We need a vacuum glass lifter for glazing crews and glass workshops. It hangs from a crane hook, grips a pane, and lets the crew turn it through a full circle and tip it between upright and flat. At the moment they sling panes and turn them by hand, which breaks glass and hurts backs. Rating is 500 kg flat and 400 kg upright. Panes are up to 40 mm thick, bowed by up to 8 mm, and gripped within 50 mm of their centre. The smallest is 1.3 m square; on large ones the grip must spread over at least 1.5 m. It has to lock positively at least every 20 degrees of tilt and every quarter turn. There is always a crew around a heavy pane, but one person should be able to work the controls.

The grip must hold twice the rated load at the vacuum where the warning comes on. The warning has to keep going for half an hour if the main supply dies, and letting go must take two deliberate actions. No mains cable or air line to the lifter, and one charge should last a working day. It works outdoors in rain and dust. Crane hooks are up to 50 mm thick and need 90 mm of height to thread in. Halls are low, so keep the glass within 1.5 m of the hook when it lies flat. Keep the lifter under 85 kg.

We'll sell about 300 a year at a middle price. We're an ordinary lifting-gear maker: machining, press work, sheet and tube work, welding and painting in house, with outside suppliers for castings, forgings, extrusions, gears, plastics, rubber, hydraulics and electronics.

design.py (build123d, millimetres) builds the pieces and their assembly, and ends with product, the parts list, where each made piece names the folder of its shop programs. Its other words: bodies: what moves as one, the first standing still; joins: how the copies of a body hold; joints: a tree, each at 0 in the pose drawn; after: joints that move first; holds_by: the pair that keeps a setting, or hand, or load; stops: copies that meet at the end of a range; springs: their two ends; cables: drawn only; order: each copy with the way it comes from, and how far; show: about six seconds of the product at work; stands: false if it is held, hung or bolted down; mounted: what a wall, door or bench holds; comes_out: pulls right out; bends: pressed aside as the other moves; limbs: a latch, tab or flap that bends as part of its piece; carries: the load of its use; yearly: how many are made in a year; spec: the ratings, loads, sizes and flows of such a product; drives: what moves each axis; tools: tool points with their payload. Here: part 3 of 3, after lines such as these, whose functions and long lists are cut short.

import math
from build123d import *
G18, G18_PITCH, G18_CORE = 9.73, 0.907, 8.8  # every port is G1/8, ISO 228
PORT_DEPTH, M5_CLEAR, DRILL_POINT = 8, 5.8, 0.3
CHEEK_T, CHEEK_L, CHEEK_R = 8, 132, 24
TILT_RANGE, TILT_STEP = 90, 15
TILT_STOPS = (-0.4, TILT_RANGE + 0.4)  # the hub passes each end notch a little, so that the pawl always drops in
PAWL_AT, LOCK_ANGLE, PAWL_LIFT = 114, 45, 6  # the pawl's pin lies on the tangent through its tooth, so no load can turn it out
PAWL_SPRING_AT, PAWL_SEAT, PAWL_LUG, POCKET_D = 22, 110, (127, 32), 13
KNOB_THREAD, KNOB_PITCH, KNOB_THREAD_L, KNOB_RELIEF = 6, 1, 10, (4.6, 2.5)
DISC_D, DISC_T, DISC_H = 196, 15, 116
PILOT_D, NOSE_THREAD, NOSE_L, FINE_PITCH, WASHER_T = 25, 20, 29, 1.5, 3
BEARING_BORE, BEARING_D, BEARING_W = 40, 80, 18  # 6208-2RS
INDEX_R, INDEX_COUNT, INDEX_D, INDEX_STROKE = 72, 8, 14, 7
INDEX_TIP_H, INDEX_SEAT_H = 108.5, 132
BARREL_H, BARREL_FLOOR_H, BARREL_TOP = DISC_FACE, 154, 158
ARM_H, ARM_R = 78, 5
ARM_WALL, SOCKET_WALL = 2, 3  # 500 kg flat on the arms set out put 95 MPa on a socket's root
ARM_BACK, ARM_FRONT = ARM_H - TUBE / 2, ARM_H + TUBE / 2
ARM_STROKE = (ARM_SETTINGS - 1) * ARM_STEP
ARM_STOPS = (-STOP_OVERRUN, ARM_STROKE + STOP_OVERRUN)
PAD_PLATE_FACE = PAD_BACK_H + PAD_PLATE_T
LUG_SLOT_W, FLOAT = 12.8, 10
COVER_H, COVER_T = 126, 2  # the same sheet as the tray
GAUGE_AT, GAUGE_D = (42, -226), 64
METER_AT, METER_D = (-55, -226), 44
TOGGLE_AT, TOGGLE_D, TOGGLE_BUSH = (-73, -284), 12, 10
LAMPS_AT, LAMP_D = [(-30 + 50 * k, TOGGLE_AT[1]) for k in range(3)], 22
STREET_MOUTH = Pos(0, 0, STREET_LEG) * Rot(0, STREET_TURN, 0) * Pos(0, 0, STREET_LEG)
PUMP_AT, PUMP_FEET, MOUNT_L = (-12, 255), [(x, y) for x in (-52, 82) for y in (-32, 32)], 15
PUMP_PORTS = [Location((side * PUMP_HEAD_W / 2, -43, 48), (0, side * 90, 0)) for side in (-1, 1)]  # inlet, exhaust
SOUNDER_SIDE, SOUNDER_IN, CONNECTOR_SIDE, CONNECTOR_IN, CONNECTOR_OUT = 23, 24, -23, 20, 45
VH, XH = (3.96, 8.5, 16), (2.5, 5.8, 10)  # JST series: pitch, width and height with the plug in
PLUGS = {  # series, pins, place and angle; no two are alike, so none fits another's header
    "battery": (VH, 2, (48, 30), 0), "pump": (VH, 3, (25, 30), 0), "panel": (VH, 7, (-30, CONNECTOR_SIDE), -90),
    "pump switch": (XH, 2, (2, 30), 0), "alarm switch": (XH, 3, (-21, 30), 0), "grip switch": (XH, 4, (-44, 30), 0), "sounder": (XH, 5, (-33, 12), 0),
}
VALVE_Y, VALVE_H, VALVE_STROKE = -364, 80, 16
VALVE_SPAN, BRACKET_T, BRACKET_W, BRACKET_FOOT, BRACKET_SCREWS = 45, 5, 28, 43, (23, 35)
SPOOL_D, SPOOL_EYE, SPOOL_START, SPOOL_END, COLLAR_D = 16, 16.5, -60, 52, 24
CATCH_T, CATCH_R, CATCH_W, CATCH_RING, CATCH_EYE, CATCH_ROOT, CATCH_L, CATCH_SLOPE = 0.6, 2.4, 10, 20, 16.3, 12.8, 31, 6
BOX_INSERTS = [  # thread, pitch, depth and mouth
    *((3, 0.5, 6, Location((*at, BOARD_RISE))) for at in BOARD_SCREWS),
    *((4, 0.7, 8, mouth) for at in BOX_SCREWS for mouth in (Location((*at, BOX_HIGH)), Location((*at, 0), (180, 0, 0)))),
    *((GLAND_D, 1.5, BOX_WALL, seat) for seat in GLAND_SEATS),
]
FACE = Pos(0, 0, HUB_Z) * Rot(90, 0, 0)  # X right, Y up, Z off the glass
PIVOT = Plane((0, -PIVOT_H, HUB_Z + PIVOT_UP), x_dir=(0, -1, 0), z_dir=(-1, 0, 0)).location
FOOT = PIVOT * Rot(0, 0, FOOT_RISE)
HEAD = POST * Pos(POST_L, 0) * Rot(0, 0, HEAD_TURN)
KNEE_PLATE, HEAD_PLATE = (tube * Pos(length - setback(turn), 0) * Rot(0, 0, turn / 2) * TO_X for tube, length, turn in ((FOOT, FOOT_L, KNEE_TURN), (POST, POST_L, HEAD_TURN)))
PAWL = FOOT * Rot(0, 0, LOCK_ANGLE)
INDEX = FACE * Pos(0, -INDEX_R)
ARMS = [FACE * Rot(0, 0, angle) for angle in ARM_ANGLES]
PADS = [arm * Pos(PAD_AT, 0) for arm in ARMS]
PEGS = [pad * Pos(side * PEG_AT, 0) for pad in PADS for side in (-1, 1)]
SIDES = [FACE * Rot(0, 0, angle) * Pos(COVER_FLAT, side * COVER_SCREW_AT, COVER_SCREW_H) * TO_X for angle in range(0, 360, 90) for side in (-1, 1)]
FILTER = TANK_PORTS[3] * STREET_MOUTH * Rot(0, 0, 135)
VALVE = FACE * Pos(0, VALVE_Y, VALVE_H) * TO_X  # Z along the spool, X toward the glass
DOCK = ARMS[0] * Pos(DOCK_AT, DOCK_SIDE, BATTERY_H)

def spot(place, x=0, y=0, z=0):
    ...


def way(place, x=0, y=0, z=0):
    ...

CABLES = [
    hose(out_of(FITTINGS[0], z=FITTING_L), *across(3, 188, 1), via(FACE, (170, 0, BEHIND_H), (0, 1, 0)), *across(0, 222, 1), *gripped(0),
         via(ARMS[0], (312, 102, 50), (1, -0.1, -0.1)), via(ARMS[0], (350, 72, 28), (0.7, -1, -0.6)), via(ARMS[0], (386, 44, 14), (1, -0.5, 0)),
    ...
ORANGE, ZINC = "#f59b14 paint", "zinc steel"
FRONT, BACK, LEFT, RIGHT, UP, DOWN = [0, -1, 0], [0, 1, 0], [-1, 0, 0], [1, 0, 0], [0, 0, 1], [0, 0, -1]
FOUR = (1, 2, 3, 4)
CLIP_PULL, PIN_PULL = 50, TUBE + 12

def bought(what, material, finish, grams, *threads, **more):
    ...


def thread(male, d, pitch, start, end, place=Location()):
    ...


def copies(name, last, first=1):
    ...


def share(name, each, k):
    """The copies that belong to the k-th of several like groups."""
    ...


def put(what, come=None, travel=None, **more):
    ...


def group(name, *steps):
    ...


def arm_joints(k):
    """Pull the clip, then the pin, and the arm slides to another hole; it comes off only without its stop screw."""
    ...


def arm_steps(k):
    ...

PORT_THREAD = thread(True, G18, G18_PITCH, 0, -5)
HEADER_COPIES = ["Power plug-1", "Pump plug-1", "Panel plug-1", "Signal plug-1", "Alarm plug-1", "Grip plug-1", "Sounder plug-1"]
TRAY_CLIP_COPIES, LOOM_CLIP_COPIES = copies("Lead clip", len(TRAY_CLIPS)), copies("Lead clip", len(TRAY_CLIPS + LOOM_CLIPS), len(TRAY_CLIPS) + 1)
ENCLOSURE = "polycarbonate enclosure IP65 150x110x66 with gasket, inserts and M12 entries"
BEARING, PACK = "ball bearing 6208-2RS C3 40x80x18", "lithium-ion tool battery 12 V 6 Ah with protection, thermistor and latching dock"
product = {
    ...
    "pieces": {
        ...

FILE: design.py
        "Bearing inner ring": bought(BEARING, "bearing steel 100Cr6", "steel", 160),
        "Bearing outer ring": bought(BEARING, "bearing steel 100Cr6", "steel", 210),
        "Circlip": bought("circlip for bores DIN 472 80x2.5", "spring steel", "blackened steel", 22, flexible=True),
        "Shaft nut": bought("slotted shaft nut with nylon insert GUK M40x1.5", "steel", "steel", 100, thread(False, BEARING_BORE, FINE_PITCH, 0, 11)),
        "Spring clip": bought("R-clip DIN 11024, 2.5 mm wire", "spring steel", ZINC, 4, flexible=True),
        "Ball knob": bought("ball knob DIN 319, 20 mm, M6 insert", "bakelite", "black plastic", 7, thread(False, KNOB_THREAD, KNOB_PITCH, 0, 12)),
        "Star knob": bought("star knob 35 mm, M6 insert", "PA6", "black plastic", 16, thread(False, KNOB_THREAD, KNOB_PITCH, 0, 14)),
        "Pad screen": bought("sintered filter disc 16x3", "sintered bronze", "bronze", 3),
        "Elbow": bought("push-in swivel elbow G1/8 for 8 mm hose", "brass", "black plastic", 16, PORT_THREAD),
        "Straight fitting": bought("push-in fitting G1/8 for 8 mm hose", "brass", "nickel", 12, PORT_THREAD),
        "Check valve": bought("check valve G1/8 for 8 mm hose", "brass", "nickel", 24, PORT_THREAD),
        "Filter": bought("vacuum filter 40 um, G1/8 for 8 mm hose", "aluminium", "aluminium", 50, PORT_THREAD),
        "Street elbow": bought("street elbow 45 deg G1/8, male and female", "brass", "nickel", 32, PORT_THREAD, thread(False, G18, G18_PITCH, 0, -PORT_DEPTH, STREET_MOUTH)),
        "Exhaust silencer": bought("sintered silencer G1/8", "brass", "brass", 10, PORT_THREAD),
        "Drain screw": bought("sealing screw G1/8", "brass", "brass", 9, PORT_THREAD),
        "Vacuum switch": bought("adjustable vacuum switch G1/8, changeover 12 V 2 A", "brass", "black plastic", 70, PORT_THREAD),
        "Pump": bought("diaphragm vacuum pump 12 V 48 W, 32.5 L/min", "aluminium", "aluminium", 1300, *(thread(False, G18, G18_PITCH, 0, -PORT_DEPTH, port) for port in PUMP_PORTS)),
        "Pump mount": bought("rubber mount 15x15, M4 both ends", "rubber NR", "black rubber", 6, thread(False, 4, 0.7, 0, 5), thread(False, 4, 0.7, MOUNT_L, MOUNT_L - 5)),
        "Battery": bought(PACK, "ABS", "#5a1410 plastic", 430),
        "Battery dock": bought(PACK, "PA6-GF30", "black plastic", 90),
        **{copy[:-2]: bought(f"JST {'VH' if series == VH else 'XH'} connector, {pins} pins, {10 if series == VH else 3} A", "PA6", "white plastic", pins * (0.75 if series == VH else 0.25))
           for copy, (series, pins, at, angle) in zip(HEADER_COPIES, PLUGS.values())},

        "Control box": bought(ENCLOSURE, "PC", "light grey plastic", 180, *(thread(False, d, pitch, 0, -depth, mouth) for d, pitch, depth, mouth in BOX_INSERTS)),
        "Box lid": bought(ENCLOSURE, "PC", "light grey plastic", 80),
        "Sounder": bought("sealed panel sounder 22 mm, 6 to 15 V 0.24 W, 90 dB", "ABS", "black plastic", 16, thread(True, LAMP_D, 1, 0, -18)),
        "Panel connector": bought("keyed circular connector IP67, panel socket and plug, 7 pins, 15 A", "PA6", "black plastic", 40, thread(True, LAMP_D, 1, 0, -12)),
        "Vacuum gauge": bought("panel vacuum gauge 63 mm, 0 to -100 kPa", "stainless steel", "chrome", 160, thread(True, GAUGE_D, 1.5, 0, -16)),
        "Gauge ring": bought("panel ring nut M64x1.5", "PA6", "black plastic", 10, thread(False, GAUGE_D, 1.5, 0, 8)),
        "Battery meter": bought("battery meter 12 V 0.2 W with bar display", "ABS", "light grey plastic", 40, thread(True, METER_D, 1.5, 0, -16)),
        "Meter ring": bought("panel ring nut M44x1.5", "PA6", "black plastic", 7, thread(False, METER_D, 1.5, 0, 8)),
        "Green lamp": bought("LED pilot lamp 22 mm, green, 12 V 0.24 W", "PC", "#2fd04a plastic", 18, thread(True, LAMP_D, 1, 0, -18)),
        "Red lamp": bought("LED pilot lamp 22 mm, red, 12 V 0.24 W", "PC", "#8a1410 plastic", 18, thread(True, LAMP_D, 1, 0, -18)),
        "Panel nut": bought("panel nut M22x1", "PA6", "black plastic", 2, thread(False, LAMP_D, 1, 0, 6)),
        "Main switch": bought("toggle switch 12 V 15 A", "PA6", "black plastic", 25, thread(True, TOGGLE_D, 1, -COVER_T, TOGGLE_BUSH - COVER_T)),
        "Toggle nut": bought("panel nut M12x1", "brass", "brass", 3, thread(False, TOGGLE_D, 1, 0, 3)),
    },
    "bodies": {
        "mast": ["Mast post-1"],
        "pawl": ["Tilt pawl-1", "Pawl pin-1", "Pawl screw-1", "Lock stem-1", "Ball knob-1"],
        "hub": ["Hub disc-1", "Sector-1", "Pivot boss-1", *copies("Tilt bush", 2), "Index barrel-1", "Index spring-1", "Spindle-1", *copies("Spindle dowel", 2), "Hub washer-1", "Hub nut-1",
                *copies("Bearing inner ring", 2), "Inner spacer-1", "Shaft nut-1"],
        "index pin": ["Index pin-1", "Star knob-1"],
        "frame": [copy for name, count in {
            "Bearing housing": 1, "Bearing outer ring": 2, "Outer spacer": 1, "Circlip": 1, "Index plate": 1, "Back plate": 1, "Socket": 4, "Socket collar": 4, "Stop boss": 4, "Stop screw": 4,
            "Tray boss": 8, "Rail post": 4, "Cover rest": 8, "Cover lug": 1, "Handrail": 1, "Rail cap": 2, "Tray": 1, "Tray screw": 8, "Clinch nut M5": 14, "Clinch nut M4": 6,
            "Reservoir tube": 1, "Reservoir cap": 2, "Button screw": 4, "Cover screw": 8, "Face screw": 1, "Street elbow": 1, "Filter": 1, "Drain screw": 1, "Vacuum switch": 3, "Pump": 1, "Check valve": 1,
            "Exhaust silencer": 1, "Pump mount": 4, "Mount screw": 12, "Manifold": 1, "Manifold screw": 2, "Straight fitting": 8, "Battery dock": 1, "Dock screw": 2,
            "Control box": 1, "Box screw": 4, "Box lid": 1, "Lid screw": 4, "Gland": 5, "Sounder": 1, "Panel connector": 1, "Control board": 1, "Board screw": 6,
            "Cover": 1, "Vacuum gauge": 1, "Gauge ring": 1, "Battery meter": 1, "Meter ring": 1, "Green lamp": 2, "Red lamp": 1, "Panel nut": 5, "Main switch": 1, "Toggle nut": 1,
            "Valve bracket": 2, "Bracket screw": 4, "Nut bar": 1, "Hose clip": 4, "Valve spool": 1, "Valve catch": 1, "Valve nut": 1,
        }.items() for copy in copies(name, count)] + ["Elbow-5", *HEADER_COPIES, *TRAY_CLIP_COPIES, *LOOM_CLIP_COPIES],
        "sleeve": ["Valve sleeve-1", *copies("Valve seal", 3)],
        "battery": ["Battery-1"],
        **{f"arm {k}": [f"Arm-{k}", f"Joint plate-{k}", f"Spigot-{k}", f"Pad pin-{k}", f"Spring clip-{k + 4}", *share("Pad spring", 2, k)] for k in FOUR},
        **{f"arm pin {k}": [f"Arm pin-{k}"] for k in FOUR},
        **{f"clip {k}": [f"Spring clip-{k}"] for k in FOUR},
        **{f"pad {k}": [f"Pad plate-{k}", f"Pad core-{k}", f"Pad rubber-{k}", f"Pad screen-{k}", f"Elbow-{k}", *share("Pad lug", 2, k), *share("Spring peg", 2, k),
                        *share("Pad washer", 6, k), *share("Pad bolt", 6, k)] for k in FOUR},
    },
    "joins": [
        # MAG welds, coated afterwards
        *([a, b, "weld"] for a, b in [
            ("Mast foot-1", "Knee plate-1"), ("Knee plate-1", "Mast post-1"), ("Mast post-1", "Head plate-1"), ("Head plate-1", "Mast head-1"), ("Mast head-1", "Head cap-1"), ("Loop-1", "Mast head-1"),
            ("Foot plate-1", "Mast foot-1"), *((cheek, "Foot plate-1") for cheek in copies("Cheek", 2)), ("Pin keeper-1", "Cheek-1"),
            ("Sector-1", "Hub disc-1"), ("Pivot boss-1", "Sector-1"), ("Index barrel-1", "Hub disc-1"),
            *((plate, other) for plate in ("Index plate-1", "Back plate-1") for other in ("Bearing housing-1", *copies("Socket", 4))),
            *((boss, f"Socket-{k}") for k in FOUR for boss in share("Tray boss", 2, k)), *((f"Rail post-{k}", other) for k in FOUR for other in (f"Socket-{k}", "Handrail-1")),
            *((cap, "Handrail-1") for cap in copies("Rail cap", 2)), *((cap, "Reservoir tube-1") for cap in copies("Reservoir cap", 2)),
            *((rest, f"Socket-{k}") for k in FOUR for rest in share("Cover rest", 2, k)), ("Cover lug-1", "Socket-1"),
            *((f"{name}-{k}", f"Socket-{k}") for k in FOUR for name in ("Socket collar", "Stop boss")), *((f"{name}-{k}", f"Joint plate-{k}") for k in FOUR for name in ("Spigot", "Arm")),
            *((lug, f"Pad plate-{k}") for k in FOUR for lug in share("Pad lug", 2, k))]),
        *([bush, "Pivot boss-1", "press"] for bush in copies("Tilt bush", 2)),
        *([dowel, other, "press"] for dowel in copies("Spindle dowel", 2) for other in ("Hub disc-1", "Spindle-1")),  # slit and oversize, they spring into their holes
        *([f"Bearing inner ring-{k}", "Spindle-1", "press"] for k in (1, 2)),
        *([f"Bearing outer ring-{k}", "Bearing housing-1", "press"] for k in (1, 2)),
        ["Circlip-1", "Bearing housing-1", "snap"],
        *([clip, "Tray-1", "glue"] for clip in TRAY_CLIP_COPIES), *([clip, "Cover-1", "glue"] for clip in LOOM_CLIP_COPIES),
        *([nut, "Tray-1", "press"] for nut in [*copies("Clinch nut M5", 14), *copies("Clinch nut M4", 6)]),
        *([plug, "Control board-1", "solder"] for plug in HEADER_COPIES),  # the header is soldered, its plug pulls out
        *([f"Pad rubber-{k}", f"Pad core-{k}", "overmould"] for k in FOUR),
        *([f"Pad screen-{k}", f"Pad rubber-{k}", "press"] for k in FOUR),
        *([peg, f"Pad plate-{k}", "press"] for k in FOUR for peg in share("Spring peg", 2, k)),  # slit and oversize too
        *([f"Spring clip-{k + 4}", f"Pad pin-{k}", "clamp"] for k in FOUR),
    ],
    "joints": [
        # 20 to 25 N at the knob lift the pawl once the hands have taken the pane's weight off it; under load, friction keeps it shut
        {"name": "tilt lock", "type": "hinge", "on": "mast", "moves": "pawl", "at": spot(FOOT, PAWL_AT), "axis": RIGHT, "range": [0, PAWL_LIFT]},
        # one pin and no balancer: with the lock pulled, 400 kg upright ask 690 N m of the hands at the pane's edges
        {"name": "tilt", "type": "hinge", "on": "mast", "moves": "hub", "at": spot(PIVOT), "axis": LEFT, "range": list(TILT_STOPS), "after": {"tilt lock": PAWL_LIFT},
         "holds_by": ["Tilt pawl-1", "Sector-1"]},
        {"name": "rotation lock", "type": "slide", "on": "hub", "moves": "index pin", "at": spot(INDEX, z=DISC_H), "axis": FRONT, "range": [0, INDEX_STROKE]},
        {"name": "rotation", "type": "hinge", "on": "hub", "moves": "frame", "at": spot(FACE, z=ARM_H), "axis": FRONT, "after": {"rotation lock": INDEX_STROKE},
         "holds_by": ["Index pin-1", "Index plate-1"]},
        *(joint for k in FOUR for joint in arm_joints(k)),
        {"name": "valve", "type": "slide", "on": "frame", "moves": "sleeve", "at": spot(VALVE), "axis": LEFT, "range": [0, VALVE_STROKE], "after": {"catch": CATCH_SLOPE},
         "holds_by": ["Valve seal-1", "Valve spool-1"]},
        # the pack's own latch holds it in the dock and is squeezed first
        {"name": "battery", "type": "slide", "on": "frame", "moves": "battery", "at": spot(DOCK), "axis": way(DOCK, x=1), "range": [0, 140], "comes_out": True,
         "holds_by": ["Battery-1", "Battery dock-1"]},
    ],
    "limbs": [{"name": "catch", "of": "Valve catch-1", "box": [[CATCH_ROOT - 2, -CATCH_W, CATCH_R + 1], [CATCH_ROOT + 6, CATCH_W, CATCH_L + 2]],
               "at": spot(VALVE, CATCH_ROOT, 0, CATCH_R + 1 - VALVE_SPAN), "axis": way(VALVE, y=-1), "range": [0, CATCH_SLOPE]}],
    "bends": [[f"Spring clip-{k}", f"Arm pin-{k}"] for k in FOUR],
    "drives": [],  # every axis is moved by hand; the only motor is the pump's
    "stops": [
        *({"joint": "tilt", "at": at, "between": ["Sector-1", "Tilt pawl-1"]} for at in TILT_STOPS),
        *({"joint": "tilt lock", "at": at, "between": ["Lock stem-1", "Mast foot-1"]} for at in (0, PAWL_LIFT)),
        {"joint": "rotation lock", "at": 0, "between": ["Star knob-1", "Index barrel-1"]},
        {"joint": "rotation lock", "at": INDEX_STROKE, "between": ["Index pin-1", "Index barrel-1"]},
        {"joint": "valve", "at": 0, "between": ["Valve sleeve-1", "Valve bracket-2"]},
        {"joint": "valve", "at": VALVE_STROKE, "between": ["Valve sleeve-1", "Valve spool-1"]},
        *({"joint": f"float {k}", "at": at, "between": [f"Pad lug-{2 * k}", f"Pad pin-{k}"]} for k in FOUR for at in (0, FLOAT)),
        *({"joint": f"arm {k}", "at": at, "between": [f"Spigot-{k}", f"Stop screw-{k}"]} for k in FOUR for at in ARM_STOPS),
    ],
    "springs": [
        {"copy": "Tilt spring-1", "from": ["pawl", spot(FOOT, PAWL_SEAT, PAWL_SPRING_AT)], "to": ["mast", spot(FOOT, CHEEK_L, PAWL_SPRING_AT)]},
        {"copy": "Index spring-1", "from": ["index pin", spot(INDEX, z=INDEX_SEAT_H)], "to": ["hub", spot(INDEX, z=BARREL_FLOOR_H)]},
        *({"copy": f"Pad spring-{i + 1}", "from": [f"pad {i // 2 + 1}", spot(peg, z=PAD_PLATE_FACE)], "to": [f"arm {i // 2 + 1}", spot(peg, z=ARM_FRONT - ARM_WALL)]} for i, peg in enumerate(PEGS)),
    ],
    "cables": CABLES,
    "order": [
        # Each weldment is coated before anything is fitted to it. Tray and cover are each piped and wired on the bench. Once both are on,
        # the loom's one plug goes into the box at the open corner, the gauge's hose in through the hand hole, and the valve's two from outside.
        # The street elbow is set to its angle with thread sealant.
        # Screws, knobs, the lock stem and the valve nut take thread locker; the hub nut takes 200 N m from a socket wrench. Both pins of the tilt and both locks are greased.
        # cross frame
        put("Bearing housing-1"), put("Back plate-1", BACK, 30), *(put(f"Socket-{k}", FRONT, 80) for k in FOUR), put("Index plate-1", FRONT, 20),
        *(put(f"Socket collar-{k}", way(ARMS[k - 1], x=1), 20) for k in FOUR), put(copies("Tray boss", 8) + copies("Stop boss", 4), BACK, 30),
        put(copies("Rail post", 4) + copies("Cover rest", 8) + ["Cover lug-1"], FRONT, 40), put("Handrail-1", FRONT, 20),
        put("Rail cap-1", way(ARMS[2], y=1), 20), put("Rail cap-2", way(ARMS[3], y=-1), 20),
        # the bearings are pressed onto the spindle by their inner rings, its flange on the anvil; the whole then goes into the housing by the outer rings
        group("spindle", put("Spindle-1"), put(copies("Spindle dowel", 2), FRONT, 60), put(["Bearing outer ring-1", "Bearing inner ring-1"], BACK, 90),
              put(["Outer spacer-1", "Inner spacer-1"], BACK, 70), put(["Bearing outer ring-2", "Bearing inner ring-2"], BACK, 40), put("Shaft nut-1", BACK, 30)),
        put("@spindle", BACK, 140), put("Circlip-1", BACK, 20),
        # cover with valve and instruments
        group("sleeve", put("Valve sleeve-1"), put("Valve seal-1", LEFT, 30), put("Valve seal-2", RIGHT, 20), put("Valve seal-3", RIGHT, 15)),
        group("valve", put("Valve spool-1"), put("Valve catch-1", LEFT, 50), put("Valve bracket-1", LEFT, 20), put("Valve nut-1", LEFT, 20), put("@sleeve", RIGHT, 70),
              put("Valve bracket-2", RIGHT, 20)),
        group("cover", put("Cover-1"), put("Nut bar-1", BACK, 70), put("@valve", DOWN, 20), put(copies("Bracket screw", 4), DOWN, 80),
              put("Straight fitting-7", LEFT, 40), put("Straight fitting-8", RIGHT, 50),
              put(["Vacuum gauge-1", "Battery meter-1", *copies("Green lamp", 2), "Red lamp-1"], FRONT, 70),
              put(["Gauge ring-1", "Meter ring-1", *copies("Panel nut", 3)], BACK, 100), put("Main switch-1", BACK, 120), put("Toggle nut-1", FRONT, 30), put(LOOM_CLIP_COPIES, BACK, 100)),
        put("@cover", FRONT, 250), put("Face screw-1", FRONT, 60),
        # hub
        group("hub", put("Sector-1"), put("Hub disc-1", BACK, 20), put("Pivot boss-1", LEFT, 120), put("Index barrel-1", FRONT, 50),
              put("Tilt bush-1", RIGHT, 30), put("Tilt bush-2", LEFT, 30), put("Index spring-1", BACK, 50), put("Index pin-1", BACK, 70), put("Star knob-1", FRONT, 30)),
        put("@hub", FRONT, 80), put("Hub washer-1", FRONT, 130), put("Hub nut-1", FRONT, 130),
        # equipment tray, which goes on last and comes off alone
        group("reservoir", put("Reservoir tube-1"), put("Reservoir cap-1", UP, 20), put("Reservoir cap-2", DOWN, 20)),
        group("board", put("Control board-1"), put(HEADER_COPIES, FRONT, 20)),
        group("box", put("Control box-1"), put("@board", FRONT, 60), put(copies("Board screw", 6), FRONT, 60), put(copies("Gland", 5), LEFT, 20),
              put(["Sounder-1", "Panel connector-1"], DOWN, 30), put(copies("Panel nut", 5, 4), path=[[0, 0, SOUNDER_IN - 2], [0, -40, 0]]),
              put("Box lid-1", FRONT, 20), put(copies("Lid screw", 4), FRONT, 20)),
        group("manifold", put("Manifold-1"), put("Straight fitting-1", RIGHT, 20), put("Straight fitting-2", LEFT, 20),
              put(copies("Straight fitting", 6, 3), DOWN, 20), put(copies("Vacuum switch", 3, 2), FRONT, 30)),
        group("tray", put("Tray-1"), put([*copies("Clinch nut M5", 6), *copies("Clinch nut M4", 6)], BACK, 20),
              *(put(f"Clinch nut M5-{7 + i}", way(side, z=-1), 20) for i, side in enumerate(SIDES)),
              put("@reservoir", FRONT, 40), put(copies("Button screw", 4), FRONT, 100),
              put(["Elbow-5", "Vacuum switch-1"], UP, 20), put(["Street elbow-1", "Drain screw-1"], DOWN, 20), put("Filter-1", way(FILTER, z=1), 20),
              put(copies("Pump mount", 4), FRONT, 20), put(copies("Mount screw", 4), BACK, 20), put("Pump-1", FRONT, 80), put(copies("Mount screw", 8, 5), FRONT, 80),
              put("Check valve-1", LEFT, 20), put("Exhaust silencer-1", RIGHT, 90), put("@manifold", FRONT, 90), put(copies("Manifold screw", 2), FRONT, 90),
              put(["Battery dock-1", "Battery-1"], FRONT, 90), put(copies("Dock screw", 2), FRONT, 90), put("@box", FRONT, 90), put(copies("Box screw", 4), BACK, 20),
              put(copies("Hose clip", 4) + TRAY_CLIP_COPIES, FRONT, 90), put(copies("Mount screw", 12, 9), FRONT, 90)),
        put("@tray", BACK, 110), put(copies("Tray screw", 8), BACK, 30), *(put(f"Cover screw-{1 + i}", way(side, z=1), 20) for i, side in enumerate(SIDES)),
        # mast
        group("pawl", put("Tilt pawl-1"), put("Tilt spring-1", way(FOOT, x=1), 90)),
        group("mast", put("Mast post-1"), put("Head plate-1", way(HEAD_PLATE, z=1), 20), put("Mast head-1", way(HEAD, x=1), 70), put("Head cap-1", way(HEAD, x=1), 20), put("Loop-1", way(HEAD, y=-1), 70),
              put("Knee plate-1", way(KNEE_PLATE, z=-1), 20), put("Mast foot-1", way(FOOT, x=-1), 40), put("Foot plate-1", way(FOOT, x=-1), 20), put(copies("Cheek", 2), way(FOOT, x=-1), 20),
              put("Pin keeper-1", RIGHT, 20), put("@pawl", way(FOOT, x=-1), 230), put("Pawl pin-1", LEFT, 70), put("Pawl screw-1", way(FOOT, y=-1), 30),
              put("Lock stem-1", LEFT, 50), put("Ball knob-1", LEFT, 20)),
        put("@mast", path=[[6 * v for v in way(PAWL, x=1)], [220 * v for v in way(PAWL, x=4, y=-1)]]),  # its tooth slips in under the horn
        put("Tilt pin-1", RIGHT, 100), put("Pivot washer-1", LEFT, 40), put("Pivot nut-1", LEFT, 40),
        # arms and pads
        *(step for k in FOUR for step in arm_steps(k)),
    ],
    "show": [
        {"move": {f"clip {k}": CLIP_PULL for k in FOUR}, "seconds": 0.2},
        {"move": {f"arm pin {k}": PIN_PULL for k in FOUR}, "seconds": 0.2},
        {"move": {f"arm {k}": ARM_STROKE for k in FOUR}, "seconds": 0.7},
        {"move": {f"arm pin {k}": 0 for k in FOUR}, "seconds": 0.2},
        {"move": {f"clip {k}": 0 for k in FOUR}, "seconds": 0.2},
        {"move": {f"float {k}": FLOAT for k in FOUR}, "seconds": 0.3},
        {"move": {"rotation lock": INDEX_STROKE, **{f"float {k}": 0 for k in FOUR}}, "seconds": 0.3},
        {"move": {"rotation": 180}, "seconds": 1.8},
        {"move": {"rotation lock": 0, "tilt lock": PAWL_LIFT}, "seconds": 0.2},
        {"move": {"tilt": TILT_RANGE}, "seconds": 1.6},
        {"move": {"tilt lock": 0, "catch": CATCH_SLOPE}, "seconds": 0.2},
        {"move": {"valve": VALVE_STROKE}, "seconds": 0.3},
    ],
    # at -60 kPa the pads pull 16 kN, and hold 8 kN upright at a friction of 0.5; their lips then fold back 6 mm
    "tools": [{"on": f"Pad rubber-{k}", "at": spot(PADS[k - 1]), "payload_kg": 125} for k in FOUR],
    "carries": [{"on": copies("Pad rubber", 4), "newtons": 3924}],  # 400 kg upright; tilted flat it carries 500 kg
    "stands": False,
    "mounted": ["Loop-1"],  # it hangs and swings in a crane's hook
    "spec": {
        "grams": 72500, "volts": 12, "watts": 48,
        # the valve's part of the way from the pads to the pump, at 0.72 bar below ambient
        "flows": [{"of": "air", "bar": 0.72, "in": spot(VALVE, z=SPOOL_END - PORT_DEPTH - 2), "out": spot(VALVE, z=SPOOL_START + PORT_DEPTH + 2),
                   "open": {"valve": 0}, "shut": {"valve": VALVE_STROKE}}],
    },
}
